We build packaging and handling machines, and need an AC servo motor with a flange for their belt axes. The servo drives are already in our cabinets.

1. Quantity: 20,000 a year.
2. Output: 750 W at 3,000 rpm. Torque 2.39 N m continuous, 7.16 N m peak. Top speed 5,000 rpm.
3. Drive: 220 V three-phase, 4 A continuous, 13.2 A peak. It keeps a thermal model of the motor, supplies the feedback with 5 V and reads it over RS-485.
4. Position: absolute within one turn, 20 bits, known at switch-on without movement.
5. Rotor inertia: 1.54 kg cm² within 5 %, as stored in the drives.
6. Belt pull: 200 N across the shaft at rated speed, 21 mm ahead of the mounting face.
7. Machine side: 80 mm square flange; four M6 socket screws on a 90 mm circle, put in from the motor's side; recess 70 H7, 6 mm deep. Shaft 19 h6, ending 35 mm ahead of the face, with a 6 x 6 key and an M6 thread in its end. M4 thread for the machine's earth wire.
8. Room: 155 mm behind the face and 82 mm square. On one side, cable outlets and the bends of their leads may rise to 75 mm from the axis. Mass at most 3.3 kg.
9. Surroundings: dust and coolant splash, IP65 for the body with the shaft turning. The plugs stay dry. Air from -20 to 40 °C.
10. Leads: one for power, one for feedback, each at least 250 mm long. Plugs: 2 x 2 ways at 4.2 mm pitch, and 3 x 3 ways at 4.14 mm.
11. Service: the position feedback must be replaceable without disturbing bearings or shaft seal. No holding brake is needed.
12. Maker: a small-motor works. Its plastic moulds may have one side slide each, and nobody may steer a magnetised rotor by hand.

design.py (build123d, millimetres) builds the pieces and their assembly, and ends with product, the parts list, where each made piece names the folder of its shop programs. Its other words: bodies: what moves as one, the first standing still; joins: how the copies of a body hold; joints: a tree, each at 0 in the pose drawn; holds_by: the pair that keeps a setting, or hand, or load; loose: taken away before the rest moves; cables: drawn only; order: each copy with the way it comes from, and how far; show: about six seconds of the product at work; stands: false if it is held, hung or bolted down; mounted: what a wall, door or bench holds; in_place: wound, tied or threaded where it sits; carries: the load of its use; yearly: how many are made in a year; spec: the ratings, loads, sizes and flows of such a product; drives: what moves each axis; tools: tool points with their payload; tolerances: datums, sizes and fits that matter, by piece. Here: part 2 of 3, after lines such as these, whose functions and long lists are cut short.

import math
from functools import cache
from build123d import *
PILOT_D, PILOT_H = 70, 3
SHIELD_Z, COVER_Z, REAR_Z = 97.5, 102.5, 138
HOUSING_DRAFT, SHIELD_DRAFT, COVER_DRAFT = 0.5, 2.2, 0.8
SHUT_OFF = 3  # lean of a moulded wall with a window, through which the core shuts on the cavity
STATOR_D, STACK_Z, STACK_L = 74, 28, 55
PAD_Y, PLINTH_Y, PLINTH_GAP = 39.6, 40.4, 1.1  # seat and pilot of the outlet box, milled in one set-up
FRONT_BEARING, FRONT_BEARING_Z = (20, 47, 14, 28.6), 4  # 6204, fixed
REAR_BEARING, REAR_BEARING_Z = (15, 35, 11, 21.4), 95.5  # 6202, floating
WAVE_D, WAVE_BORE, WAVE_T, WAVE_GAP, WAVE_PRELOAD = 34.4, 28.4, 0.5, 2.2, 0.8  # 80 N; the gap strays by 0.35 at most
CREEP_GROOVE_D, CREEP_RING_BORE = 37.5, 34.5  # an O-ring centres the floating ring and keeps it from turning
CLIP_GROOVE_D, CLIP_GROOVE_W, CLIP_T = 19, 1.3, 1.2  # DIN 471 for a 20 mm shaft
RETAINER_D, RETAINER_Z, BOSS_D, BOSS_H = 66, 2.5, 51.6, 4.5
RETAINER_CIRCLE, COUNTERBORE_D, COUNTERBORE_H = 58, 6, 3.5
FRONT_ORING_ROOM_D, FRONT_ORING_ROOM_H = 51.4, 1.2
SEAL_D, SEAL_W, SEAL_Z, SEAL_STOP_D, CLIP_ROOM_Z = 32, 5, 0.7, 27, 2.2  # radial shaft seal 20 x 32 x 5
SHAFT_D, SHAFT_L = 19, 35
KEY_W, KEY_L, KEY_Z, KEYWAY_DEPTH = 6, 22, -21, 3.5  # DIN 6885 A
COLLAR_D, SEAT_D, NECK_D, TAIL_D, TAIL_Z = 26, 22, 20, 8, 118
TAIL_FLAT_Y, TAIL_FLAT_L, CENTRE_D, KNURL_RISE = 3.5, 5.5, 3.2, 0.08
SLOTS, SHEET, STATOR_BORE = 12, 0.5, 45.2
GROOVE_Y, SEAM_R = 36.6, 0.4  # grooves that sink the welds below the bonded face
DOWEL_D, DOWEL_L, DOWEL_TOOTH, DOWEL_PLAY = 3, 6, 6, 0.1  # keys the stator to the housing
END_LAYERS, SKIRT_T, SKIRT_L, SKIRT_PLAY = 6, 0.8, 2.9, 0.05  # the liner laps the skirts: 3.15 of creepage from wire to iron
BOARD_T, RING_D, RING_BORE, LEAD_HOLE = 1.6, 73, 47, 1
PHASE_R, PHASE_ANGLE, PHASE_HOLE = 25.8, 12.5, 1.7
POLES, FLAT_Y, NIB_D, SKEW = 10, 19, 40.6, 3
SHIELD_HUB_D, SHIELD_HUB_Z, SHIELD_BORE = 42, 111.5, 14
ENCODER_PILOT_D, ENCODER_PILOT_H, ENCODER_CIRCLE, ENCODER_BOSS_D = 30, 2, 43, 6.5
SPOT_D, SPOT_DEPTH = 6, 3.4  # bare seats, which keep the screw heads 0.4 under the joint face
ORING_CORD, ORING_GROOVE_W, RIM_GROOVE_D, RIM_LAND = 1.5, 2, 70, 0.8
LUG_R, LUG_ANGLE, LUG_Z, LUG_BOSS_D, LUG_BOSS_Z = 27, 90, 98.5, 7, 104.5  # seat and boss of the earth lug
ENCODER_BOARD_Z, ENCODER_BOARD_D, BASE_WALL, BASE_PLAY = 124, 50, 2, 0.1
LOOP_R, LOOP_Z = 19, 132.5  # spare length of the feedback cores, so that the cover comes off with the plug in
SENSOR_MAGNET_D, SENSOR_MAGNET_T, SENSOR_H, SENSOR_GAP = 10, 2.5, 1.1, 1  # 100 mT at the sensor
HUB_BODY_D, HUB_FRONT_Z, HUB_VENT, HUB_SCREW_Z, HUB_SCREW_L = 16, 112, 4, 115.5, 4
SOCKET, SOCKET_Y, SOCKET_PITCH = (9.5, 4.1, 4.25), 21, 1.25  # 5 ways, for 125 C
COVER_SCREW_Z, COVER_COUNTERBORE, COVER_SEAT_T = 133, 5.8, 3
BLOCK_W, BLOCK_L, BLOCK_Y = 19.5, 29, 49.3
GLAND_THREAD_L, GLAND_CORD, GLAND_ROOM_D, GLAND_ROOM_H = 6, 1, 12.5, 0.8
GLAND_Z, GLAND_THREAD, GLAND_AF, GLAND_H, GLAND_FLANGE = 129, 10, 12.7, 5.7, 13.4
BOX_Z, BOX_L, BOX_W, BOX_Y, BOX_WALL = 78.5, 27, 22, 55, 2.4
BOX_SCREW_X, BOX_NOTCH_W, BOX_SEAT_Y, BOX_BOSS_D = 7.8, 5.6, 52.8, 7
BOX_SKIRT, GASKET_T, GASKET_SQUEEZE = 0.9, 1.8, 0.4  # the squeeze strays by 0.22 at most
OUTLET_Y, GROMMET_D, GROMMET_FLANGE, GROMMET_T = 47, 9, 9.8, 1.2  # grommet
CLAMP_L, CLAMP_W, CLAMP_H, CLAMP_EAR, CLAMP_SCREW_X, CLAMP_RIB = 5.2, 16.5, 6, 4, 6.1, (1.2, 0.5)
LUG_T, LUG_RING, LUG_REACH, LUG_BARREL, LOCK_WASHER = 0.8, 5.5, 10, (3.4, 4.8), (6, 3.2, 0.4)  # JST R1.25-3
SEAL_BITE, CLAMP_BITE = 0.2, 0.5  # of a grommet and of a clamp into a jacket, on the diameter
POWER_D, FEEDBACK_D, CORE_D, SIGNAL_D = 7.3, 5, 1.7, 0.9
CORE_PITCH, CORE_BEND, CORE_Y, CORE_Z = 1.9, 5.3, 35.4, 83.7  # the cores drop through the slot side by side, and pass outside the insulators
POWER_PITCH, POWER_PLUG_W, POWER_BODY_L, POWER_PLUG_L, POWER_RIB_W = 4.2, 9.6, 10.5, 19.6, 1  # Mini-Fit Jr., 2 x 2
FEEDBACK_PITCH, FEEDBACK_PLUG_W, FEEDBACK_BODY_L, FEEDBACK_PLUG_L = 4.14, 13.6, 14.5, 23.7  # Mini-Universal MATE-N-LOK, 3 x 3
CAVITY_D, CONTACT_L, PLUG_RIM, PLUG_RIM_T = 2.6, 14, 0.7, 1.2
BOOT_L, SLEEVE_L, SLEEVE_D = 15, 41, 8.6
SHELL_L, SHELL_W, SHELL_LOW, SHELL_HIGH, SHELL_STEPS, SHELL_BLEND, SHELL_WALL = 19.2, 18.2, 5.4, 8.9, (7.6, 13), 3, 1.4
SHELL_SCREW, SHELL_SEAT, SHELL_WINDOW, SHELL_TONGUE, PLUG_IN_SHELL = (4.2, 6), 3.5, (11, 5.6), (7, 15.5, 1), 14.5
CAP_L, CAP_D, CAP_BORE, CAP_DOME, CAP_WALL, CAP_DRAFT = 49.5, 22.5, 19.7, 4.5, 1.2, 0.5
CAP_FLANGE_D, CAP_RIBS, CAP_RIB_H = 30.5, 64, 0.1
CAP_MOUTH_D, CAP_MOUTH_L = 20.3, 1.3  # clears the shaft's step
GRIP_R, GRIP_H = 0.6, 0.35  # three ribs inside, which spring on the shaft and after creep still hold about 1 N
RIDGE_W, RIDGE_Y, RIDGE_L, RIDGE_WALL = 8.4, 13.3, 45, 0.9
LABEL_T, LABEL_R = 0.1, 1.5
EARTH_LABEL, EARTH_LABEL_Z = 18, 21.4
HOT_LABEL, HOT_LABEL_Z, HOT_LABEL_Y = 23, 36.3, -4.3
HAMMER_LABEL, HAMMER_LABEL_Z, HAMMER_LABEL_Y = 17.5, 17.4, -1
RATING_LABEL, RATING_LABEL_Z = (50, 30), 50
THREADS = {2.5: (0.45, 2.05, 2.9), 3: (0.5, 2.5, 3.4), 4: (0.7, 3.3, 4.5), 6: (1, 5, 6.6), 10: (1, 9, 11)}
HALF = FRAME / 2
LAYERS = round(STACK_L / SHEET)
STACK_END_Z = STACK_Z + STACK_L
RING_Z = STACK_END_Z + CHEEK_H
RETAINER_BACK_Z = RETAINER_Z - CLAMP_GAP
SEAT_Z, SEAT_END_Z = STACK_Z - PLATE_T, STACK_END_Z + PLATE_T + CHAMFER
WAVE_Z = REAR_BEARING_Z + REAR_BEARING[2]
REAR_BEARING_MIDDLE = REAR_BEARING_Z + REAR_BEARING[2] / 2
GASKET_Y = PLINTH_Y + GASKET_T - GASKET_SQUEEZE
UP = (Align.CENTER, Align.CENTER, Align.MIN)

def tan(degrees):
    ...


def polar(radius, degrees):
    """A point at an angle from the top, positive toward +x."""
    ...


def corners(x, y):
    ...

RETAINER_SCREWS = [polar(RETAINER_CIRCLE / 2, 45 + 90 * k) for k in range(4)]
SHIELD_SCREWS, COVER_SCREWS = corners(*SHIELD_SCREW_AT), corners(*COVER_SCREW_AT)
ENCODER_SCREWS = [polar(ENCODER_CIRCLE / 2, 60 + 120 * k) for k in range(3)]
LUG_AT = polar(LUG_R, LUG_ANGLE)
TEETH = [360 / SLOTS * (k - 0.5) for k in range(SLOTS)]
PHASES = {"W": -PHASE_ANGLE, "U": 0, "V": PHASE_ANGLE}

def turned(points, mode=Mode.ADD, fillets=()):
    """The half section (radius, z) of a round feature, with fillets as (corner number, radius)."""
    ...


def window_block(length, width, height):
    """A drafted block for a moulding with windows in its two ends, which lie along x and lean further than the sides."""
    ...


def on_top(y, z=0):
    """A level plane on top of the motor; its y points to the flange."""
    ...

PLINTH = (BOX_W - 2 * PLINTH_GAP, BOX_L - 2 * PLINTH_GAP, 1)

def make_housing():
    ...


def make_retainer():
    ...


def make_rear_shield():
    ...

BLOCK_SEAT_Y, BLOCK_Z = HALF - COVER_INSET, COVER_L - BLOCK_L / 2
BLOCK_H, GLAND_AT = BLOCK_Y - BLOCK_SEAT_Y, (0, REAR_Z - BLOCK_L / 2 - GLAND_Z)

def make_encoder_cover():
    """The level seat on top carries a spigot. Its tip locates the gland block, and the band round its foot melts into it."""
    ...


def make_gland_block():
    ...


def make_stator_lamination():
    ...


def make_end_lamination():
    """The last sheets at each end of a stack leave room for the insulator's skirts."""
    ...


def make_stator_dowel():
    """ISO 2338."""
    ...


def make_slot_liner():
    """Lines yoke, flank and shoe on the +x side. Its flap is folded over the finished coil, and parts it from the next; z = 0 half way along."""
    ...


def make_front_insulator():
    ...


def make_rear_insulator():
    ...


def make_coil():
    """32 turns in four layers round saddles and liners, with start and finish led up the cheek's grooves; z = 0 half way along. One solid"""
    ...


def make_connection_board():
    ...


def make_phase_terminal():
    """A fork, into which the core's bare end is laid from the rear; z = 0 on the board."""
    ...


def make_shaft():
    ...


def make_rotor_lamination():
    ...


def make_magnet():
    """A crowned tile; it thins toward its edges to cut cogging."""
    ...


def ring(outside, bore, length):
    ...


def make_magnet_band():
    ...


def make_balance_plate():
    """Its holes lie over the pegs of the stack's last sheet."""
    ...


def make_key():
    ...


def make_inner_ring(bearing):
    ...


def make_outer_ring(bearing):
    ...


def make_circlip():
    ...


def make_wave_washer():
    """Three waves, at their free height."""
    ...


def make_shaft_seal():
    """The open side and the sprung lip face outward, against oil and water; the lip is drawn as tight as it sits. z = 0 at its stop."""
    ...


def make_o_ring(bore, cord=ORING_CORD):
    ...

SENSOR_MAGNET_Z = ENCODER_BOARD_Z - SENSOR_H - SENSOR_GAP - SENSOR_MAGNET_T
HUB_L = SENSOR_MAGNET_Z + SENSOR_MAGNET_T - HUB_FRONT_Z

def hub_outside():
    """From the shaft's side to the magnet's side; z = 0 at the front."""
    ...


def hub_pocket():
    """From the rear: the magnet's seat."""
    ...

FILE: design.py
def make_encoder_hub():
    """Its floor stops on the shaft's end and so sets the sensor's gap; a set screw on the flat clocks it."""
    floor = TAIL_Z - HUB_FRONT_Z
    with BuildPart() as hub:
        revolve(turned([*hub_outside(), *hub_pocket(), (0, HUB_L - SENSOR_MAGNET_T), (0, floor), (TAIL_D / 2, floor), (TAIL_D / 2, 0.3), (TAIL_D / 2 + 0.3, 0)]), Axis.Z)
        Hole(HUB_VENT / 2)
        with Locations(on_top(0, HUB_SCREW_Z - HUB_FRONT_Z)):
            Cylinder(3 / 2, HUB_BODY_D / 2, align=UP, mode=Mode.SUBTRACT)
    return hub.part


def make_sensor_magnet():
    with BuildPart() as magnet:
        Cylinder(SENSOR_MAGNET_D / 2, SENSOR_MAGNET_T, align=UP)
    return magnet.part


BASE_H = ENCODER_BOARD_Z - SHIELD_HUB_Z


def make_encoder_base():
    """A cup that centres on the shield and keeps the cores off the hub; three lugs centre the board."""
    r, top, pilot = ENCODER_BOARD_D / 2, BASE_H + BOARD_T, ENCODER_PILOT_D / 2 + BASE_PLAY
    with BuildPart() as base:
        Cone(r, r + 0.3, BASE_H, align=UP)
        with Locations((0, 0, BASE_WALL)):
            Cone(r - BASE_WALL + 0.2, r - BASE_WALL + 0.5, BASE_H - BASE_WALL, align=UP, mode=Mode.SUBTRACT)
        fillet(base.edges().filter_by_position(Axis.Z, BASE_WALL - 0.01, BASE_WALL + 0.01), 0.8)
        with Locations(*[(x, y, BASE_WALL) for x, y in ENCODER_SCREWS]):
            Cone(3.1, 2.9, BASE_H - BASE_WALL, align=UP)
        for angle in (60, 180, 300):
            with BuildSketch(Plane.XY.rotated((0, 0, -angle)).offset(BASE_H)):
                with Locations((0, r + 0.2)):
                    RectangleRounded(7, 2.8, 0.6)
            extrude(amount=-BASE_H, taper=1)
            with BuildSketch(Plane.XY.rotated((0, 0, -angle)).offset(BASE_H)):
                with Locations((0, r + 0.9)):
                    RectangleRounded(7, 1.4, 0.6)
            extrude(amount=top - BASE_H, taper=5)
        Cone(pilot, pilot + 0.03, BASE_WALL, align=UP, mode=Mode.SUBTRACT)
        Cone(pilot + 0.4, pilot - 0.1, 0.5, align=UP, mode=Mode.SUBTRACT)
        with Locations(*ENCODER_SCREWS):
            Cone(THREADS[2.5][2] / 2, THREADS[2.5][2] / 2 + 0.12, BASE_H, align=UP, mode=Mode.SUBTRACT)
    return base.part


def make_encoder_board():
    with BuildPart() as board:
        with BuildSketch():
            Circle(ENCODER_BOARD_D / 2)
            with Locations(*ENCODER_SCREWS):
                Circle(2.7 / 2, mode=Mode.SUBTRACT)
        extrude(amount=BOARD_T)
    return board.part


def make_board_socket():
    w, l, h = SOCKET
    with BuildPart() as socket:
        Box(w, l, h, align=UP)
        with Locations((0, 0.5, h / 2)):
            Box(w - 2, l - 1, h - 1.4, mode=Mode.SUBTRACT)
        with Locations((w / 2 - 2, l / 2, h - 0.7)):
            Box(1, 2, 1.4, mode=Mode.SUBTRACT)
    return socket.part


def make_board_plug():
    """Keyed by a rib; y = 0 at the socket's middle."""
    w, l, h = SOCKET
    with BuildPart() as plug:
        with Locations((0, 1 - l / 2, h / 2)):
            Box(w - 2, l + 0.6, h - 1.4, align=(Align.CENTER, Align.MIN, Align.CENTER))
        with Locations((w / 2 - 2, l / 2 - 0.9, h - 0.7)):
            Box(0.8, 2.5, 1, align=(Align.CENTER, Align.MIN, Align.CENTER))
    return plug.part


def make_gland():
    """With its sealing insert; z = 0 on the block."""
    with BuildPart() as gland:
        with BuildSketch(Plane.XY.offset(1.2)):
            RegularPolygon(GLAND_AF / 2, 6, major_radius=False)
        extrude(amount=2.7)
        revolve(turned([(0, 1.2), (6.5, 1.2), (7.6, 1.7), (7.6, 3.4), (6.5, 3.9), (0, 3.9)]), Axis.Z, mode=Mode.INTERSECT)
        revolve(turned([(0, -GLAND_THREAD_L), (GLAND_THREAD / 2, -GLAND_THREAD_L), (GLAND_THREAD / 2, 0), (GLAND_FLANGE / 2, 0), (GLAND_FLANGE / 2, 0.7),
                        (5.7, 0.7), (5.7, 3.9), (6.2, 3.9), (6.2, GLAND_H - 0.3), (5.9, GLAND_H), (0, GLAND_H)]), Axis.Z)
        revolve(turned([(0, -GLAND_THREAD_L), (3.5, -GLAND_THREAD_L), (3.5, 0), (FEEDBACK_D / 2 + 0.05, 1), (FEEDBACK_D / 2 + 0.05, GLAND_H - 2.5), (3.4, GLAND_H), (0, GLAND_H)]),
                Axis.Z, mode=Mode.SUBTRACT)
    return gland.part


# ---------------------------------------------------------------- outlet box; z = 0 on the housing's pad, +y toward the flange

BOX_H, BOX_LEDGE = BOX_Y - PAD_Y, GASKET_Y - PAD_Y
BOX_SCREWS = [(BOX_SCREW_X, 0), (-BOX_SCREW_X, 0)]
OUTLET_H, CLAMP_Y = OUTLET_Y - PAD_Y, BOX_L / 2 - BOX_WALL - GROMMET_T - 0.2 - CLAMP_L / 2
CLAMP_SCREWS = [(CLAMP_SCREW_X, 0), (-CLAMP_SCREW_X, 0)]


def jacket_groove():
    """The power lead's bed in cradle and clamp, along y. A rib runs round its middle, and bites the jacket."""
    r, (width, height), end = POWER_D / 2, CLAMP_RIB, CLAMP_L / 2 + 0.1
    with BuildPart() as groove:
        with BuildSketch():
            Polygon((0, -end), (r, -end), (r, -width / 2 - height), (r - height, -width / 2), (r - height, width / 2), (r, width / 2 + height), (r, end), (0, end), align=None)
        revolve(axis=Axis.Y)
    return groove.part


def box_opening():
    with BuildSketch() as section:
        RectangleRounded(BOX_W - 2 * BOX_WALL, BOX_L - 2 * BOX_WALL, 1)
        with Locations(*BOX_SCREWS):
            Circle(BOX_BOSS_D / 2, mode=Mode.SUBTRACT)
    return section.sketch


@cache
def box_room():
    """What the core forms: the room for the cores, the cradle of the cable clamp, and the step for plinth and gasket."""
    roof = BOX_H - BOX_WALL + 0.4
    with BuildPart() as room:
        extrude(box_opening(), amount=roof, taper=1)
        with BuildSketch(Plane.XY.offset(OUTLET_H)):
            with Locations((0, CLAMP_Y)):
                Rectangle(BOX_W, CLAMP_L)
        extrude(amount=roof - OUTLET_H, taper=-0.5, mode=Mode.SUBTRACT)
        with Locations((0, CLAMP_Y, OUTLET_H)):
            add(jacket_groove())
            with Locations(*CLAMP_SCREWS):
                Cone(0.92, 0.86, roof - OUTLET_H, align=UP)
        with BuildSketch():
            RectangleRounded(BOX_W - 2 * BOX_SKIRT, BOX_L - 2 * BOX_SKIRT, 0.8)
        extrude(amount=BOX_LEDGE, taper=2)
        with Locations(*BOX_SCREWS):
            Cone(THREADS[2.5][2] / 2 + 0.1, THREADS[2.5][2] / 2 - 0.05, BOX_SEAT_Y - PAD_Y, align=UP)
    return room.part


def box_outlet():
    return Plane((0, BOX_L / 2 - BOX_WALL - 0.3, OUTLET_H), x_dir=(1, 0, 0), z_dir=(0, 1, 0))


def make_outlet_box():
    with BuildPart() as box:
        with BuildSketch():
            RectangleRounded(BOX_W, BOX_L, 0.7)
        extrude(amount=BOX_H, taper=0.5)
        chamfer(box.faces().sort_by(Axis.Z)[-1].edges(), 0.3)
        with BuildSketch(Plane.XY.offset(BOX_SEAT_Y - PAD_Y)):
            with Locations((BOX_SCREW_X + 3, 0), (-BOX_SCREW_X - 3, 0)):
                SlotCenterToCenter(6, BOX_NOTCH_W)
        extrude(amount=BOX_Y - BOX_SEAT_Y, taper=-2, mode=Mode.SUBTRACT)
        add(box_room(), mode=Mode.SUBTRACT)
        with Locations(box_outlet()):
            Cone(GROMMET_D / 2 - 0.15, GROMMET_D / 2 - 0.1, BOX_WALL + 1, align=UP, mode=Mode.SUBTRACT)
    return box.part


def make_box_gasket():
    with BuildPart() as gasket:
        with BuildSketch():
            RectangleRounded(*PLINTH)
            add(box_opening(), mode=Mode.SUBTRACT)
            with Locations(*BOX_SCREWS):
                Circle(THREADS[2.5][2] / 2, mode=Mode.SUBTRACT)
        extrude(amount=GASKET_T)
    return gasket.part


def make_grommet():
    """Pushed in from outside, until its flange springs out between the wall and the cradle; z = 0 on the wall."""
    r, bore, length = GROMMET_D / 2, (POWER_D - SEAL_BITE) / 2, BOX_WALL + 0.3
    with BuildPart() as grommet:
        revolve(turned([(bore, -GROMMET_T), (GROMMET_FLANGE / 2, -GROMMET_T), (GROMMET_FLANGE / 2, 0), (r, 0), (r, length), (bore, length)]), Axis.Z)
    return grommet.part


def make_cable_clamp():
    """A saddle that two screws draw onto the box's cradle: it holds the lead against pull, push and twist. z = 0 on the cradle."""
    with BuildPart() as clamp:
        add(window_block(CLAMP_L, CLAMP_W, CLAMP_H), rotation=(0, 0, 90))
        with BuildSketch(Plane.XY.offset(CLAMP_EAR)):
            with Locations(*[(x + math.copysign(CLAMP_L / 2, x), y) for x, y in CLAMP_SCREWS]):
                Rectangle(CLAMP_L + 4.4, 2 * CLAMP_L)
        extrude(amount=CLAMP_H - CLAMP_EAR, taper=-2, mode=Mode.SUBTRACT)
        add(jacket_groove(), mode=Mode.SUBTRACT)
        with Locations(*CLAMP_SCREWS):
            Cone(1.2, 1.25, CLAMP_EAR, align=UP, mode=Mode.SUBTRACT)
    return clamp.part


def make_lock_washer():
    return ring(*LOCK_WASHER)


def make_earth_lug():
    """Ring at the origin, barrel toward +y."""
    barrel, length = LUG_BARREL
    with BuildPart() as lug:
        with BuildSketch():
            Circle(LUG_RING / 2)
            Rectangle(barrel - 0.4, LUG_REACH - length + 1, align=(Align.CENTER, Align.MIN))
            Circle(LOCK_WASHER[1] / 2, mode=Mode.SUBTRACT)
        extrude(amount=LUG_T)
        with BuildSketch(Plane((0, LUG_REACH - length, barrel / 2), z_dir=(0, 1, 0))):
            Circle(barrel / 2)
            Circle(CORE_D / 2 + 0.02, mode=Mode.SUBTRACT)
        extrude(amount=length)
    return lug.part


# ---------------------------------------------------------------- plugs; x = 0 at the cable's end, +x away from the cable

def along(x):
    return Plane.YZ.offset(x)


def plug_housing(ways, pitch, width, body, length):
    """A square plug with a rim, a tower for each way and a latch underneath."""
    with BuildPart() as plug:
        with BuildSketch(along(0)):
            Rectangle(width, width)
        extrude(amount=body)
        with BuildSketch(along(0)):
            Rectangle(width + 2 * PLUG_RIM, width)
        extrude(amount=PLUG_RIM_T)
        with BuildSketch(along(body)):
            with GridLocations(pitch, pitch, ways, ways):
                RectangleRounded(pitch - 0.6, pitch - 0.6, 0.3)
        extrude(amount=length - body)
        with BuildSketch(Plane.XZ):
            z, root = -width / 2, body - 2.5
            Polygon((root, z), (root + 2, z), (root + 2, z - 1.4), (length - 4.5, z - 1.4), (length - 4.5, z - 0.5), (length - 2, z - 1.6), (length - 2, z - 2.5),
                    (root - 1, z - 2.5), (root - 6, z - 3.6), (root - 6, z - 2.5), (root, z - 1.4), align=None)
        extrude(amount=1.7, both=True)
        with BuildSketch(along(0)):
            with GridLocations(pitch, pitch, ways, ways):
                Circle(CAVITY_D / 2)
        extrude(amount=length, mode=Mode.SUBTRACT)
    return plug.part


def make_power_plug():
    """A rib runs along each side."""
    with BuildPart() as plug:
        add(plug_housing(2, POWER_PITCH, POWER_PLUG_W, POWER_BODY_L, POWER_PLUG_L))
        Box(POWER_BODY_L, POWER_PLUG_W + 2 * PLUG_RIM, POWER_RIB_W, align=(Align.MIN, Align.CENTER, Align.CENTER))
    return plug.part


def make_feedback_plug():
    return plug_housing(3, FEEDBACK_PITCH, FEEDBACK_PLUG_W, FEEDBACK_BODY_L, FEEDBACK_PLUG_L)


def make_contact():
    return ring(CAVITY_D + 0.02, CORE_D + 0.2, CONTACT_L)


def make_boot():
    """Heat-shrink tube, from the sleeve to the plug."""
    with BuildPart() as boot:
        revolve(turned([(POWER_D / 2 + 0.05, 0), (SLEEVE_D / 2, 0), (SLEEVE_D / 2, 4), (4.6, BOOT_L), (4.2, BOOT_L), (POWER_D / 2 + 0.05, 4)]), Axis.Z)
    return boot.part


def make_sleeve():
    return ring(SLEEVE_D, POWER_D + 0.1, SLEEVE_L)


SHELL_SCREWS = [(SHELL_SCREW[0], side * SHELL_SCREW[1]) for side in (1, -1)]


@cache
def shell_room():
    """What the core forms in either half: room for the cores, a groove for the plug's rim, the cable's grip and the rear window."""
    (low, high), w, plug = SHELL_STEPS, SHELL_WALL, FEEDBACK_PLUG_W / 2 + 0.05
    wall, stop, rim_end = SHELL_W / 2 - w, PLUG_IN_SHELL - 0.1, PLUG_IN_SHELL + PLUG_RIM_T + 0.1
    side = [(low, wall), (stop - 1, wall), (stop - 1, plug - 0.6), (stop, plug - 0.6), (stop, wall), (rim_end, wall), (rim_end, plug + 0.15), (SHELL_L + 1, plug + 0.15)]
    with BuildPart() as room:
        with BuildSketch(Plane.XY):
            Polygon(*[(x, -y) for x, y in side], *side[::-1], align=None)
        extrude(amount=plug, taper=1)
        with BuildSketch(Plane.XZ):
            Polygon((0, SHELL_LOW - w), (low + 0.4, SHELL_LOW - w), (high + 0.4, SHELL_HIGH - w), (0, SHELL_HIGH), align=None)
        extrude(amount=SHELL_W, both=True, mode=Mode.SUBTRACT)
        with BuildSketch(Plane.XY):
            with Locations((0, 0)):
                Rectangle(2 * w, SHELL_WINDOW[0])
        extrude(amount=SHELL_WINDOW[1] / 2, taper=1)
        with BuildSketch(along(0)):
            Circle((FEEDBACK_D - CLAMP_BITE) / 2)
            Rectangle(SHELL_W, SHELL_W, align=(Align.CENTER, Align.MAX), mode=Mode.SUBTRACT)
        extrude(amount=low + 1)
    return room.part


def shell_half():
    """Parted at z = 0."""
    low, high = SHELL_STEPS
    with BuildPart() as half:
        with Locations((SHELL_L / 2, 0)):
            add(window_block(SHELL_L, SHELL_W, SHELL_HIGH + 1))
        with BuildSketch(Plane.XZ):
            Polygon((-1, SHELL_LOW), (low, SHELL_LOW), (high, SHELL_HIGH), (SHELL_L + 1, SHELL_HIGH), (SHELL_L + 1, SHELL_W), (-1, SHELL_W), align=None)
            fillet(vertices().filter_by_position(Axis.X, 0, SHELL_L), SHELL_BLEND)
        extrude(amount=SHELL_W, both=True, mode=Mode.SUBTRACT)
        add(shell_room(), mode=Mode.SUBTRACT)
    return half.part


def shell_tongues(play):
    start, end, _ = SHELL_TONGUE
    with BuildSketch() as section:
        with Locations(((start + end) / 2, SHELL_W / 2 - 0.7), ((start + end) / 2, 0.7 - SHELL_W / 2)):
            Rectangle(end - start + 2 * play, 1.4 + 10 * play)
    return section.sketch


def make_upper_shell():
    with BuildPart() as shell:
        add(shell_half())
        extrude(shell_tongues(0), amount=-SHELL_TONGUE[2], taper=SHUT_OFF)
        with Locations(*SHELL_SCREWS):
            Cone(1.2, 1.25, SHELL_SEAT, align=UP, mode=Mode.SUBTRACT)
        with Locations(*[(x, y, SHELL_SEAT) for x, y in SHELL_SCREWS]):
            Cone(2.2, 2.25, SHELL_LOW - SHELL_SEAT, align=UP, mode=Mode.SUBTRACT)
    return shell.part


def make_lower_shell():
    with BuildPart() as shell:
        add(shell_half())
        extrude(shell_tongues(0.1), amount=SHELL_TONGUE[2] + 0.05, taper=SHUT_OFF, mode=Mode.SUBTRACT)
        with Locations(*SHELL_SCREWS):
            Cone(0.9, 0.85, SHELL_LOW, align=UP, mode=Mode.SUBTRACT)
    return shell.part


# ---------------------------------------------------------------- shaft cap; z = 0 at its mouth

def cap_barrel(radius, length, dome):
    """The half section of a tapered barrel with a domed end."""
    tip = radius - (length - dome) * tan(CAP_DRAFT)
    with BuildSketch(Plane.XZ) as section:
        with BuildLine():
            Polyline((0, length), (0, 0), (radius, 0), (tip, length - dome))
            EllipticalCenterArc((0, length - dome), tip, dome, start_angle=0, arc_size=90)
        make_face()
    return section.sketch


def cap_ridge(width, top, length):
    """The ridge over the key: tapered, with a round end."""
    taper, foot = length * tan(CAP_DRAFT), SHAFT_D / 2 - 2
    with BuildPart() as ridge:
        with BuildSketch(Plane.XZ.offset(-foot)):
            with BuildLine():
                r = width / 2 - taper
                Polyline((-r, length - r), (-width / 2, 0), (width / 2, 0), (r, length - r))
                ThreePointArc((r, length - r), (0, length), (-r, length - r))
            make_face()
        extrude(amount=foot - top)
        split(bisect_by=Plane((0, top - 0.01, 0), z_dir=(0, 1, tan(CAP_DRAFT))), keep=Keep.BOTTOM)
    return ridge.part


@cache
def cap_room():
    with BuildPart() as room:
        revolve(cap_barrel(CAP_BORE / 2, CAP_L - CAP_WALL, CAP_DOME - CAP_WALL + 0.4), Axis.Z)
        add(cap_ridge(RIDGE_W - 2 * RIDGE_WALL, RIDGE_Y - RIDGE_WALL, RIDGE_L - RIDGE_WALL))
        with Locations(*[Rot(0, 0, a) * Pos(0, CAP_BORE / 2 + GRIP_R - GRIP_H, -1) * Rot(CAP_DRAFT, 0, 0) for a in (60, 180, 300)]):
            Cylinder(GRIP_R, CAP_L, align=UP, mode=Mode.SUBTRACT)
        Cone(CAP_MOUTH_D / 2 + 0.05, CAP_MOUTH_D / 2, CAP_MOUTH_L, align=UP)
    return room.part


def make_shaft_cap():
    ribbed = CAP_L - CAP_DOME - 0.5
    with BuildPart() as cap:
        for z in (0, ribbed):
            root = CAP_D / 2 - CAP_RIB_H - z * tan(CAP_DRAFT)
            with BuildSketch(Plane.XY.offset(z)):
                Polygon(*[polar(root + CAP_RIB_H * (k % 2), 180 * k / CAP_RIBS) for k in range(2 * CAP_RIBS)], align=None)
        loft(ruled=True)
        revolve(cap_barrel(CAP_D / 2 - CAP_RIB_H - 0.05, CAP_L, CAP_DOME), Axis.Z)
        revolve(turned([(0, 0), (CAP_FLANGE_D / 2, 0), (CAP_FLANGE_D / 2 - 0.1, CAP_WALL), (CAP_D / 2 + 0.4, CAP_WALL), (CAP_D / 2 - 0.6, 3.6), (0, 3.6)],
                       fillets=[(2, 0.6), (3, 1.5)]), Axis.Z)
        with BuildPart(mode=Mode.PRIVATE) as ridge:
            add(cap_ridge(RIDGE_W, RIDGE_Y, RIDGE_L))
            fillet(ridge.faces().sort_by(Axis.Y)[-1].edges().filter_by(lambda e: e.center().Z > 1), 0.6)
        add(ridge.part)
        add(cap_room(), mode=Mode.SUBTRACT)
    return cap.part


# ---------------------------------------------------------------- labels and screws

def label(section):
    with BuildPart() as film:
        extrude(section, amount=LABEL_T)
    return film.part


def make_earth_label():
    return label(RectangleRounded(EARTH_LABEL, EARTH_LABEL, LABEL_R))


def make_hot_label():
    with BuildSketch() as section:
        RegularPolygon(HOT_LABEL / math.sqrt(3), 3, rotation=90)
        fillet(section.vertices(), LABEL_R)
    return label(section.sketch)


def make_hammer_label():
    return label(Circle(HAMMER_LABEL / 2))


def make_rating_label():
    return label(RectangleRounded(*RATING_LABEL, LABEL_R))


def make_socket_screw(size, length):
    """ISO 4762."""
    head, key = {2.5: (4.5, 2), 3: (5.5, 2.5)}[size]
    with BuildPart() as screw:
        revolve(turned([(0, -length), (0.38 * size, -length), (size / 2, 0.12 * size - length), (size / 2, 0), (head / 2, 0), (head / 2, 0.9 * size),
                        (head / 2 - 0.25, size), (0, size)]), Axis.Z)
        with BuildSketch(Plane.XY.offset(size)):
            RegularPolygon(key / 2, 6, major_radius=False)
        extrude(amount=-0.55 * size, mode=Mode.SUBTRACT)
    return screw.part


def make_set_screw(size, length):
    """ISO 4026."""
    with BuildPart() as screw:
        revolve(turned([(0, -length), (0.38 * size, -length), (size / 2, 0.12 * size - length), (size / 2, 0), (0, 0)]), Axis.Z)
        with BuildSketch():
            RegularPolygon(size / 4, 6, major_radius=False)
        extrude(amount=-0.4 * size, mode=Mode.SUBTRACT)
    return screw.part


def make_pan_screw(size, length):
    """ISO 7045, or a tapping screw with the same head."""
    head, high, point = {2.2: (4.2, 1.8, 1.7), 2.5: (5, 2.1, 0.3), 3: (5.6, 2.4, 0.36)}[size]
    with BuildPart() as screw:
        revolve(turned([(0, -length), (max(size / 2 - point, 0.2), -length), (size / 2, point - length), (size / 2, 0), (head / 2, 0), (head / 2, high), (0, high)],
                       fillets=[(5, 0.55 * high)]), Axis.Z)
        with BuildSketch(Plane.XY.offset(high)):
            Rectangle(0.55 * head, 0.14 * head)
            Rectangle(0.14 * head, 0.55 * head)
        extrude(amount=-0.6 * high, mode=Mode.SUBTRACT)
    return screw.part


# ---------------------------------------------------------------- places

MOTOR = Plane((0, 0, HALF), x_dir=(0, -1, 0), z_dir=(-1, 0, 0)).location
FLIP = Rot(0, 180, 0)
BOX = MOTOR * on_top(PAD_Y, BOX_Z).location
CLAMP = BOX * Pos(0, CLAMP_Y, OUTLET_H) * FLIP
BLOCK = MOTOR * on_top(BLOCK_SEAT_Y, COVER_Z + BLOCK_Z).location
LUG = MOTOR * Pos(*LUG_AT, LUG_Z) * Rot(0, 0, 90 - LUG_ANGLE) * FLIP
SHELL = Pos(-89.6, -100, 7.9) * Rot(0, 0, 176) * Rot(0, -19.5, 0) * Rot(21.5, 0, 0)
FEEDBACK_PLUG = SHELL * Pos(PLUG_IN_SHELL, 0, 0)
SLEEVE = Pos(-135.7, -42.3, SLEEVE_D / 2) * Rot(0, 0, 152.5) * Rot(0, -3, 0)
POWER_PLUG = SLEEVE * Pos(SLEEVE_L + BOOT_L, 0, 0) * Rot(118, 0, 0)
ALONG = Rot(0, 90, 0)
POWER_WAYS = corners(POWER_PITCH / 2, POWER_PITCH / 2)
FEEDBACK_WAYS = [(y * FEEDBACK_PITCH, z * FEEDBACK_PITCH) for y, z in ((-1, 1), (0, 1), (-1, -1), (0, -1), (1, 0))]


def station(z, x=0, y=0):
    return MOTOR * Pos(x, y, z)


def segment(angle, z):
    return station(z) * Rot(0, 0, -angle)


def on_flat(turn, z, across=0):
    """On one of the housing's drafted flats: 0 is the top, 90 the near side, -90 the far side."""
    return MOTOR * Rot(0, 0, -turn) * Pos(0, HALF, 0) * Rot(HOUSING_DRAFT, 0, 0) * on_top(0, z).location * Pos(across, 0, 0)

if __name__ == "__main__":
    stator_lamination, rotor_lamination, liner, coil, magnet = make_stator_lamination(), make_rotor_lamination(), make_slot_liner(), make_coil(), make_magnet()
    front_end, rear_end, balance_plate, contact = make_front_insulator(), make_rear_insulator(), make_balance_plate(), make_contact()
    end_lamination, terminal = make_end_lamination(), make_phase_terminal()
    short_screw, cover_screw, encoder_screw = make_socket_screw(3, 8), make_socket_screw(3, 35), make_socket_screw(2.5, 20)
    box_screw, tapping_screw = make_pan_screw(2.5, 16), make_pan_screw(2.2, 8)
    middle = STACK_Z + STACK_L / 2
    rows = [(STACK_Z, -SKEW / 2), (middle, SKEW / 2)]
    assembly = Compound(children=[
        MOTOR * make_housing(),  # Housing-1
        MOTOR * make_retainer(),  # Retainer-1
        station(SHIELD_Z) * make_rear_shield(),  # Rear shield-1
        station(COVER_Z) * make_encoder_cover(),  # Encoder cover-1
        BLOCK * make_gland_block(),  # Gland block-1
        *[segment(a, STACK_Z + k * SHEET) * stator_lamination for a in TEETH for k in range(END_LAYERS, LAYERS - END_LAYERS)],  # Stator lamination
        *[segment(a, z + k * SHEET) * end_lamination for a in TEETH for z in (STACK_Z, STACK_END_Z - END_LAYERS * SHEET) for k in range(END_LAYERS)],  # End lamination
        *[segment(a, middle) * side * liner for a in TEETH for side in (Location(), FLIP)],  # Slot liner
        *[segment(a, STACK_Z) * FLIP * front_end for a in TEETH],  # Front insulator
        *[segment(a, STACK_END_Z) * rear_end for a in TEETH],  # Rear insulator
        *[segment(a, middle) * coil for a in TEETH],  # Coil
        segment(TEETH[DOWEL_TOOTH], STACK_END_Z - DOWEL_L) * Pos(0, GROOVE_Y, 0) * make_stator_dowel(),  # Stator dowel-1
        station(RING_Z) * make_connection_board(),  # Connection board-1
        *[segment(a, RING_Z + BOARD_T) * Pos(0, PHASE_R, 0) * terminal for a in PHASES.values()],  # Phase terminal
        MOTOR * make_shaft(),  # Shaft-1
        MOTOR * on_top(SHAFT_D / 2 - KEYWAY_DEPTH, KEY_Z).location * make_key(),  # Key-1
        *[station(middle) * side * Pos(0, 0, k * SHEET) * rotor_lamination for side in (FLIP, Location()) for k in range(LAYERS // 2)],  # Rotor lamination
        *[segment(skew + 360 * k / POLES, z + 0.05) * Pos(0, FLAT_Y, 0) * magnet for z, skew in rows for k in range(POLES)],  # Magnet
        station(STACK_Z) * make_magnet_band(),  # Magnet band-1
        *[station(z) * balance_plate for z in (SEAT_Z, STACK_END_Z)],  # Balance plate
        station(FRONT_BEARING_Z) * make_inner_ring(FRONT_BEARING),  # Front inner ring-1
        station(FRONT_BEARING_Z) * make_outer_ring(FRONT_BEARING),  # Front outer ring-1
        station(REAR_BEARING_Z) * make_inner_ring(REAR_BEARING),  # Rear inner ring-1
        station(REAR_BEARING_Z) * make_outer_ring(REAR_BEARING),  # Rear outer ring-1
        station(FRONT_BEARING_Z - CLIP_T) * make_circlip(),  # Circlip-1
        station(WAVE_Z - WAVE_PRELOAD / 2) * make_wave_washer(),  # Wave washer-1
        station(SEAL_Z) * make_shaft_seal(),  # Shaft seal-1
        station(COVER_Z + RIM_LAND + ORING_GROOVE_W / 2) * make_o_ring(RIM_GROOVE_D),  # Cover O-ring-1
        station(REAR_BEARING_MIDDLE) * make_o_ring(CREEP_RING_BORE),  # Bearing O-ring-1
        BLOCK * Pos(*GLAND_AT, BLOCK_H - GLAND_ROOM_H / 2) * make_o_ring(GLAND_THREAD, GLAND_CORD),  # Gland O-ring-1
        station(RETAINER_BACK_Z + FRONT_ORING_ROOM_H / 2) * make_o_ring(FRONT_BEARING[1]),  # Retainer O-ring-1
        station(HUB_FRONT_Z) * make_encoder_hub(),  # Encoder hub-1
        station(SENSOR_MAGNET_Z) * make_sensor_magnet(),  # Sensor magnet-1
        station(SHIELD_HUB_Z) * make_encoder_base(),  # Encoder base-1
        station(ENCODER_BOARD_Z) * make_encoder_board(),  # Encoder board-1
        station(ENCODER_BOARD_Z + BOARD_T, y=SOCKET_Y) * make_board_socket(),  # Board socket-1
        station(ENCODER_BOARD_Z + BOARD_T, y=SOCKET_Y) * make_board_plug(),  # Board plug-1
        MOTOR * on_top(BLOCK_Y, GLAND_Z).location * Rot(0, 0, 30) * make_gland(),  # Gland-1
        BOX * make_outlet_box(),  # Outlet box-1
        BOX * Pos(0, 0, PLINTH_Y - PAD_Y) * make_box_gasket(),  # Box gasket-1
        BOX * box_outlet().location * Pos(0, 0, 0.2) * make_grommet(),  # Grommet-1
        CLAMP * make_cable_clamp(),  # Cable clamp-1
        LUG * make_earth_lug(),  # Earth lug-1
        SLEEVE * ALONG * make_sleeve(),  # Sleeve-1
        SLEEVE * Pos(SLEEVE_L, 0, 0) * ALONG * make_boot(),  # Boot-1
        POWER_PLUG * make_power_plug(),  # Power plug-1
        FEEDBACK_PLUG * make_feedback_plug(),  # Feedback plug-1
        *[POWER_PLUG * Pos(4, y, z) * ALONG * contact for y, z in POWER_WAYS],  # Contact
        *[FEEDBACK_PLUG * Pos(8, y, z) * ALONG * contact for y, z in FEEDBACK_WAYS],  # Contact
        SHELL * make_upper_shell(),  # Upper shell-1
        SHELL * Rot(180, 0, 0) * make_lower_shell(),  # Lower shell-1
        station(-BOSS_H) * FLIP * make_shaft_cap(),  # Shaft cap-1
        on_flat(0, EARTH_LABEL_Z) * make_earth_label(),  # Earth label-1
        on_flat(90, HOT_LABEL_Z, -HOT_LABEL_Y) * Rot(0, 0, 90) * make_hot_label(),  # Hot label-1
        on_flat(90, HAMMER_LABEL_Z, -HAMMER_LABEL_Y) * make_hammer_label(),  # Hammer label-1
        on_flat(-90, RATING_LABEL_Z) * Rot(0, 0, 90) * make_rating_label(),  # Rating label-1
        *[station(COUNTERBORE_H - PILOT_H, x, y) * FLIP * short_screw for x, y in RETAINER_SCREWS],  # Retainer screw
        *[station(COVER_Z - SPOT_DEPTH, x, y) * short_screw for x, y in SHIELD_SCREWS],  # Shield screw
        *[station(COVER_SCREW_Z, x, y) * cover_screw for x, y in COVER_SCREWS],  # Cover screw
        *[station(ENCODER_BOARD_Z + BOARD_T, x, y) * encoder_screw for x, y in ENCODER_SCREWS],  # Encoder screw
        MOTOR * on_top(TAIL_FLAT_Y + HUB_SCREW_L, HUB_SCREW_Z).location * make_set_screw(3, HUB_SCREW_L),  # Hub screw-1
        *[BOX * Pos(x, y, BOX_SEAT_Y - PAD_Y) * box_screw for x, y in BOX_SCREWS],  # Box screw
        *[CLAMP * Pos(x, y, CLAMP_EAR) * tapping_screw for x, y in CLAMP_SCREWS],  # Clamp screw
        LUG * Pos(0, 0, LUG_T) * make_lock_washer(),  # Lock washer-1
        LUG * Pos(0, 0, LUG_T + LOCK_WASHER[2]) * make_pan_screw(3, 6),  # Earth screw-1
        *[SHELL * Pos(x, y, SHELL_SEAT) * tapping_screw for x, y in SHELL_SCREWS],  # Shell screw
    ])


# ---------------------------------------------------------------- product

def copies(piece, count, first=1):
    return [f"{piece}-{k}" for k in range(first, first + count)]


def point(place, x=0, y=0, z=0):
    return [round(v, 2) for v in (place * Pos(x, y, z)).position]


def heading(place, x, y, z):
    return [round(v, 3) for v in ((place * Pos(x, y, z)).position - place.position).normalized()]


def cable(d, finish, points, start, end):
    """A cable on the frame, heading at each point from the one before to the one after."""
    spots = [Vector(*p) for p in points]
    ways = [start, *([round(v, 3) for v in ((c - b).normalized() * (b - a).length + (b - a).normalized() * (c - b).length).normalized()]
                     for a, b, c in zip(spots, spots[1:], spots[2:])), end]
    return {"d": d, "finish": finish, "through": [["frame", list(p), way] for p, way in zip(points, ways)]}


def signal_loop(place):
    """One of the feedback cores, side by side: from the jacket's end, once round behind the board, into the board plug."""
    r, plug_z, side = LOOP_R + place * SOCKET_PITCH, ENCODER_BOARD_Z + BOARD_T + SOCKET[2] / 2, place * SIGNAL_D
    return [point(MOTOR, side, 33, GLAND_Z), point(MOTOR, *polar(r + 3, 35), LOOP_Z), *[point(MOTOR, *polar(r, a), LOOP_Z) for a in (100, 180, 260)],
            point(MOTOR, *polar(r + 5, 310), LOOP_Z - 2), point(MOTOR, -6, 29.5 + side, plug_z), point(MOTOR, place * SOCKET_PITCH, SOCKET_Y + SOCKET[1] / 2 + 1.6, plug_z)]


def core_way(place, rest):
    """One of the power lead's cores: from the jacket's end down through the slot, and rearward through the board's notch. rest: (point, heading) from there on."""
    x, r, high = place * CORE_PITCH, CORE_BEND, CORE_PITCH * (1 - abs(place))
    stops = [((x * 0.6, OUTLET_Y + high, JACKET_END_Z), (0, 0, 1)), ((x, CORE_Y + r, CORE_Z), (0, -1, 0)), ((x, CORE_Y, CORE_Z + r), (0, 0, 1)), *rest]
    return [["frame", point(MOTOR, *at), heading(MOTOR, *way)] for at, way in stops]


def to_terminal(angle):
    """Inward over the board, into the fork."""
    return [((*polar(PHASE_R + 2, angle), CORE_Z + 2 * CORE_BEND), (*polar(-1, angle), 0)), ((*polar(PHASE_R, angle), CORE_Z + 2 * CORE_BEND), (*polar(-1, angle), 0))]


def to_lug():
    """Beside the shield's hub: long enough to screw the lug on with the shield held aside and to take strain last, too short to reach the rotor."""
    z, barrel = LUG_Z - LUG_BARREL[0] / 2, polar(1, LUG_ANGLE + 90)
    return [((*polar(31.5, 17), CORE_Z + 2 * CORE_BEND), (*polar(1, 130), 0)), ((*polar(LUG_R + 4, LUG_ANGLE / 2), z), (*polar(1, LUG_ANGLE / 2 + 90), 0)),
            *[((LUG_AT[0] - barrel[0] * d, LUG_AT[1] - barrel[1] * d, z), (*barrel, 0)) for d in (LUG_REACH, LUG_REACH - LUG_BARREL[1] / 2)]]


def put(names, way=None, travel=10):
    names = [names] if isinstance(names, str) else names
    return {"put": names, "from": way, "travel": travel} if way else {"put": names}


def stacked(names, way):
    return [put(name, way, 3) for name in names]


def made(folder, material, finish, **more):
    return {"folder": folder, "material": material, "finish": finish, **more}


def bought(name, material, finish, grams, **more):
    return {"bought": name, "material": material, "finish": finish, "grams": grams, **more}


FRONT, REAR, ABOVE, BELOW = [1, 0, 0], [-1, 0, 0], [0, 0, 1], [0, 0, -1]
BODY_LAYERS = LAYERS - 2 * END_LAYERS
STATOR_STACKS = [[*copies("End lamination", END_LAYERS, 1 + 2 * k * END_LAYERS), *copies("Stator lamination", BODY_LAYERS, 1 + k * BODY_LAYERS),
                  *copies("End lamination", END_LAYERS, 1 + (2 * k + 1) * END_LAYERS)] for k in range(SLOTS)]
ROTOR_STACKS, MAGNETS = [copies("Rotor lamination", LAYERS // 2, first) for first in (1, 1 + LAYERS // 2)], copies("Magnet", 2 * POLES)
ROTOR_SHEETS = copies("Rotor lamination", LAYERS)
MAGNET_ANGLES = [skew + 360 * k / POLES for skew in (-SKEW / 2, SKEW / 2) for k in range(POLES)]
CORE_COLOURS = {"U": "red plastic", "V": "white plastic", "W": "black plastic", "PE": "green plastic"}
SIGNAL_COLOURS = ["red plastic", "black plastic", "blue plastic", "yellow plastic", "tin"]  # pins 1 to 5 of the board plug, from +x: 5 V, 0 V, data +, data -, shield
JACKET_END_Z = BOX_Z - CLAMP_Y + CLAMP_L / 2 + 1

# Rails: three phases from the drive, 0 to 220 V AC, 4 A continuous and 13.2 A peak; 5 V DC, 0.15 A from the drive's encoder port.
# Motor: power plug, power lead (4 x 0.75 mm2), cores U, V, W to the terminals on the connection board, four coils in series a phase, star point on the board.
# Earth: power plug, green core, lug and earth screw on the shield, whose bare spigot and four screws bond the housing; the M4 hole bonds that to the machine.
# Encoder: feedback plug, feedback lead (5 V, 0 V, RS-485 pair, shield), board plug, encoder board.
# Both leads have ETFE cores for 150 C, in a jacket for 105 C.
# There is no brake and no fan. The drive holds the fuses, the stop circuit and the thermal model, and limits the current: a coil sheds 4.3 W.
CABLES = [
    cable(POWER_D, "black rubber", [point(MOTOR, 0, OUTLET_Y, JACKET_END_Z), (-63, 0, 87), (-36, -11, 90), (-15.5, -31.5, 81.5), (-12, -46.5, 61.5), (-13, -63, 40),
                                    (-35, -72, 13), (-57, -77.5, 3.7), (-80, -74.5, 3.7), (-104, -61.5, 3.7), point(SLEEVE), point(SLEEVE, SLEEVE_L + 4)], FRONT, heading(SLEEVE, 1, 0, 0)),
    cable(FEEDBACK_D, "black rubber", [point(MOTOR, 0, 33, GLAND_Z), point(MOTOR, 0, BLOCK_Y + 2.5, GLAND_Z), (-127.5, -0.5, 96.5), (-122.5, -2.3, 99.8), (-104, -9, 102.5),
                                       (-73, -21, 103.5), (-35, -39, 96.5), (-11.5, -54, 79.5), (-4.5, -65, 58.5), (-8.5, -76, 38), (-24, -85, 19), (-48, -92, 3),
                                       (-69, -99.5, 2.8), point(SHELL), point(SHELL, SHELL_STEPS[0])], ABOVE, heading(SHELL, 1, 0, 0)),
    *[{"d": CORE_D, "finish": CORE_COLOURS[phase], "through": core_way(k - 1.5, to_terminal(angle))} for k, (phase, angle) in enumerate(PHASES.items())],
    {"d": CORE_D, "finish": CORE_COLOURS["PE"], "through": core_way(1.5, to_lug())},
    *[cable(CORE_D, colour, [point(POWER_PLUG, 4 - BOOT_L, y * 0.6, z * 0.6), point(POWER_PLUG, 0, y, z), point(POWER_PLUG, 7, y, z)], heading(POWER_PLUG, 1, 0, 0),
            heading(POWER_PLUG, 1, 0, 0)) for colour, (y, z) in zip(CORE_COLOURS.values(), POWER_WAYS)],
    *[cable(SIGNAL_D, colour, [point(SHELL, SHELL_STEPS[0] - 1, y / 3, z / 3), point(FEEDBACK_PLUG, 0, y, z), point(FEEDBACK_PLUG, 11, y, z)], heading(SHELL, 1, 0, 0),
            heading(SHELL, 1, 0, 0)) for colour, (y, z) in zip(SIGNAL_COLOURS, FEEDBACK_WAYS)],
    *[cable(SIGNAL_D, colour, signal_loop(2 - k), [0, 0, -1], [0, 0, -1]) for k, colour in enumerate(SIGNAL_COLOURS)],
]

product = {
    "name": "AC servo motor, 750 W, 80 mm flange, 20-bit encoder",
    "yearly": 20000,
    "pieces": {
        # The castings are painted before they are machined, so the mounting face, the seats and the earth points are bare
        "Housing": made("housing", "aluminium A380", "black paint"),
        "Retainer": made("retainer", "aluminium 6061-T6", "aluminium"),
        "Rear shield": made("rear_shield", "aluminium A380", "black paint"),
        "Encoder cover": made("encoder_cover", "PBT-GF30", "black plastic"),
        "Gland block": made("gland_block", "PBT-GF30", "black plastic"),
        "Stator lamination": made("stator_lamination", "electrical steel M400-50A", "steel"),
        "End lamination": made("end_lamination", "electrical steel M400-50A", "steel"),
        "Stator dowel": {"bought": f"ISO2338 {DOWEL_D}x{DOWEL_L}", "finish": "steel"},
        "Slot liner": bought("creased slot liner of polyester film, class F, 0.25 x 23 x 55", "PET", "white plastic", 0.44),
        "Front insulator": made("front_insulator", "PBT-GF30 V0", "black plastic"),
        "Rear insulator": made("rear_insulator", "PBT-GF30 V0", "black plastic", set=True),
        # Only the wire is bought: it is wound on the tooth, and the stator is then varnished
        "Coil": bought("enamelled copper winding wire 0.71 mm, class F, 4.5 m, wound as a coil of 32 turns for 4 A", "copper", "copper", 16),
        "Connection board": made("connection_board", "FR4", "green plastic"),
        "Phase terminal": bought("forked solder terminal 2.6 x 4.5 for a 1.6 board, 15 A", "brass C360", "tin", 0.2),
        "Shaft": made("shaft", "steel C45", "steel"),
        "Key": bought("parallel key DIN 6885 A 6 x 6 x 22", "steel C45", "steel", 6),
        "Rotor lamination": made("rotor_lamination", "electrical steel M400-50A", "steel"),
        "Magnet": bought("NdFeB rotor magnet N42SH, 11.2 x 2.85 x 27.4, nickel-plated", "NdFeB", "nickel", 5.6),
        "Magnet band": bought("resin-impregnated glass banding tape 0.15 mm", "glass fibre", "#c9a24a plastic", 2),
        "Balance plate": made("balance_plate", "brass C260", "brass"),
        "Front inner ring": {"bought": "BEARING 6204", "grams": 30},
        "Front outer ring": {"bought": "BEARING 6204", "grams": 76},
        "Rear inner ring": {"bought": "BEARING 6202", "grams": 13},
        "Rear outer ring": {"bought": "BEARING 6202", "grams": 32},
        "Circlip": bought("circlip DIN 471 20 x 1.2", "spring steel", "blackened steel", 1.3, flexible=True),
        "Wave washer": bought("wave spring washer 28.4 x 34.4 x 0.5 for a 6202 bearing, free height 3, 80 N at 2.2", "spring steel", "blackened steel", 1.2, flexible=True),
        "Shaft seal": bought("radial shaft seal 20 x 32 x 5", "rubber FKM", "black rubber", 4),
        "Cover O-ring": {"bought": f"ORING {RIM_GROOVE_D}x{ORING_CORD}", "material": "rubber NBR"},
        "Bearing O-ring": {"bought": f"ORING {CREEP_RING_BORE}x{ORING_CORD}", "material": "rubber FKM"},
        "Gland O-ring": {"bought": f"ORING {GLAND_THREAD}x{GLAND_CORD}", "material": "rubber NBR"},
        "Retainer O-ring": {"bought": f"ORING {FRONT_BEARING[1]}x{ORING_CORD}", "material": "rubber NBR"},
        "Encoder hub": made("encoder_hub", "aluminium 6061-T6", "aluminium"),
        "Sensor magnet": bought("NdFeB disc magnet N35SH 10 x 2.5, magnetised across its diameter, 150 C", "NdFeB", "nickel", 1.5),
        "Encoder base": made("encoder_base", "PBT-GF30", "black plastic"),
        "Encoder board": made("encoder_board", "FR4", "green plastic"),
        "Board socket": bought("side-entry board socket for 125 C, 5 ways at 1.25, 50 V 1 A", "PBT-GF30", "white plastic", 0.2),
        "Board plug": bought("plug for 125 C with contacts, to suit the board socket, 5 ways at 1.25, 50 V 1 A", "PBT-GF30", "white plastic", 0.1),
        "Gland": bought("cable gland M10 x 1, low, for a 5 mm cable", "brass C360", "nickel", 6,
                        threads=[{"male": True, "d": GLAND_THREAD, "pitch": THREADS[GLAND_THREAD][0], "from": [0, 0, 0], "to": [0, 0, -GLAND_THREAD_L]}]),
        "Outlet box": made("outlet_box", "PBT-GF30 V0", "black plastic"),
        "Box gasket": made("box_gasket", "rubber NBR", "black rubber"),
        "Grommet": made("grommet", "rubber NBR", "black rubber"),
        "Cable clamp": made("cable_clamp", "PBT-GF30 V0", "black plastic"),
        "Earth lug": bought("ring terminal JST R1.25-3, M3 for 0.75 mm2", "copper", "tin", 0.45),
        "Lock washer": bought("serrated lock washer DIN 6798 A 3.2", "spring steel", "zinc steel", 0.05),
        "Sleeve": bought("heat-shrink marker sleeve 9.5 x 41", "PVC", "black rubber", 0.8),
        "Boot": bought("heat-shrink sleeve 12.7 x 15", "PVC", "black rubber", 0.3),
        "Power plug": bought("plug Mini-Fit Jr., 4 ways, 600 V 9 A", "PA6 V0", "black plastic", 1.3),
        "Feedback plug": bought("plug Mini-Universal MATE-N-LOK, 9 ways", "PA6 V0", "black plastic", 3),
        "Contact": bought("crimp socket contact, 9 A", "phosphor bronze", "tin", 0.15),
        "Upper shell": made("upper_shell", "PA6", "black plastic"),
        "Lower shell": made("lower_shell", "PA6", "black plastic"),
        "Shaft cap": made("shaft_cap", "LDPE", "#d9b400 plastic", flexible=True),
        "Earth label": made("earth_label", "PET", "white plastic"),
        "Hot label": made("hot_label", "PET", "yellow plastic"),
        "Hammer label": made("hammer_label", "PET", "white plastic"),
        "Rating label": made("rating_label", "PET", "light grey plastic"),
        # Metric screws have a patch that locks and seals the thread, and the shield sits in liquid flange sealant; neither is drawn
        "Retainer screw": {"bought": "ISO4762 M3x8", "finish": "zinc steel"},
        "Shield screw": {"bought": "ISO4762 M3x8", "finish": "zinc steel"},
        "Cover screw": {"bought": "ISO4762 M3x35", "finish": "zinc steel"},
        "Encoder screw": {"bought": "ISO4762 M2.5x20", "finish": "blackened steel"},
        "Hub screw": {"bought": f"ISO4026 M3x{HUB_SCREW_L}", "finish": "blackened steel"},
        "Box screw": {"bought": "ISO7045 M2.5x16", "finish": "zinc steel"},
        "Clamp screw": {"bought": "TAPPING 2.2x8", "finish": "zinc steel"},
        "Earth screw": {"bought": "ISO7045 M3x6", "finish": "zinc steel"},
        "Shell screw": {"bought": "TAPPING 2.2x8", "finish": "zinc steel"},
    },
    "bodies": {
        "frame": ["Housing-1"],
        "rotor": ["Shaft-1", "Key-1", *ROTOR_SHEETS, *MAGNETS, "Magnet band-1", *copies("Balance plate", 2), "Front inner ring-1", "Rear inner ring-1", "Circlip-1",
                  "Encoder hub-1", "Sensor magnet-1", "Hub screw-1"],
        "cap": ["Shaft cap-1"],
    },
    "joins": [
        *[[a, b, "press"] for stack in STATOR_STACKS + ROTOR_STACKS for a, b in zip(stack, stack[1:])],
        *[[a[LAYERS // 2], b[LAYERS // 2], "weld"] for a, b in zip(STATOR_STACKS, STATOR_STACKS[1:] + STATOR_STACKS[:1])],
        ["Stator dowel-1", STATOR_STACKS[DOWEL_TOOTH][-1 - END_LAYERS], "weld"],
        *[[stack[0], "Housing-1", "glue"] for stack in STATOR_STACKS],
        *[[f"Coil-{k + 1}", name, "tie"] for k in range(SLOTS)
          for name in (f"Front insulator-{k + 1}", f"Rear insulator-{k + 1}", *copies("Slot liner", 2, 2 * k + 1))],
        *[[name, "Connection board-1", "solder"] for name in (*copies("Coil", SLOTS), *copies("Phase terminal", len(PHASES)))],
        *[[name, "Connection board-1", "stake"] for name in copies("Rear insulator", SLOTS)],
        *[[name, "Shaft-1", "press"] for name in (*ROTOR_SHEETS, *copies("Balance plate", 2), "Front inner ring-1", "Rear inner ring-1", "Key-1")],
        *[[name, ROTOR_STACKS[k // POLES][LAYERS // 4], "magnet"] for k, name in enumerate(MAGNETS)],
        *[[name, "Magnet band-1", "glue"] for name in MAGNETS],
        ["Circlip-1", "Shaft-1", "snap"],
        ["Shaft seal-1", "Retainer-1", "press"],
        ["Sensor magnet-1", "Encoder hub-1", "glue"],
        ["Gland block-1", "Encoder cover-1", "weld"],  # ultrasonic
        ["Board socket-1", "Encoder board-1", "solder"],
        ["Grommet-1", "Outlet box-1", "press"],
        # The board plug latches in its socket, and each contact in its plug by a lance; latches and lances are not drawn
        ["Board plug-1", "Board socket-1", "press"],
        *[[name, "Power plug-1", "press"] for name in copies("Contact", len(POWER_WAYS))],
        *[[name, "Feedback plug-1", "press"] for name in copies("Contact", len(FEEDBACK_WAYS), len(POWER_WAYS) + 1)],
        *[[f"{name} label-1", "Housing-1", "glue"] for name in ("Earth", "Hot", "Hammer", "Rating")],
    ],
    "joints": [
        {"name": "shaft", "type": "hinge", "on": "frame", "moves": "rotor", "at": point(MOTOR), "axis": FRONT},
        {"name": "cap", "type": "slide", "on": "rotor", "moves": "cap", "at": point(MOTOR, z=-BOSS_H), "axis": FRONT, "range": [0, 45], "loose": True,
         "holds_by": ["Shaft cap-1", "Shaft-1"]},
    ],
    "drives": [{"joint": "shaft", "by": ["Coil-1", "Magnet-1"], "rated": 2.39, "peak": 7.16, "speed": 5000 * 6, "brake": False}],
    "tools": [{"on": "Shaft-1", "at": point(MOTOR, z=KEY_Z), "payload_kg": 20}],
    "cables": CABLES,
    "order": [
        # Each stack leaves the die counted and interlocked.
        *[{"group": f"segment {k + 1}", "steps": [
            put(stack[0]), *stacked(stack[1:], REAR), put(f"Front insulator-{k + 1}", FRONT), put(f"Rear insulator-{k + 1}", REAR),
            put(f"Slot liner-{2 * k + 1}", heading(segment(angle, 0), 1, 0, 0)), put(f"Slot liner-{2 * k + 2}", heading(segment(angle, 0), -1, 0, 0)),
            {"put": [f"Coil-{k + 1}"], "in_place": "wound"}]} for k, (angle, stack) in enumerate(zip(TEETH, STATOR_STACKS))],
        *[{"group": f"rotor stack {k + 1}", "steps": [put(stack[0]), *stacked(stack[1:], way)]} for k, (stack, way) in enumerate(zip(ROTOR_STACKS, (FRONT, REAR)))],
        {"group": "ring board", "steps": [put("Connection board-1"), put(copies("Phase terminal", len(PHASES)), REAR)]},
        # The ring is welded in a sizing fixture. The finished stator is varnished, with the three forks, the dowel and the ring's bonded faces masked
        {"group": "stator", "steps": [put("@segment 1"), *[put(f"@segment {k + 1}", REAR, 75) for k in range(1, SLOTS)],
                                      put("Stator dowel-1", REAR, 20), put("@ring board", REAR)]},
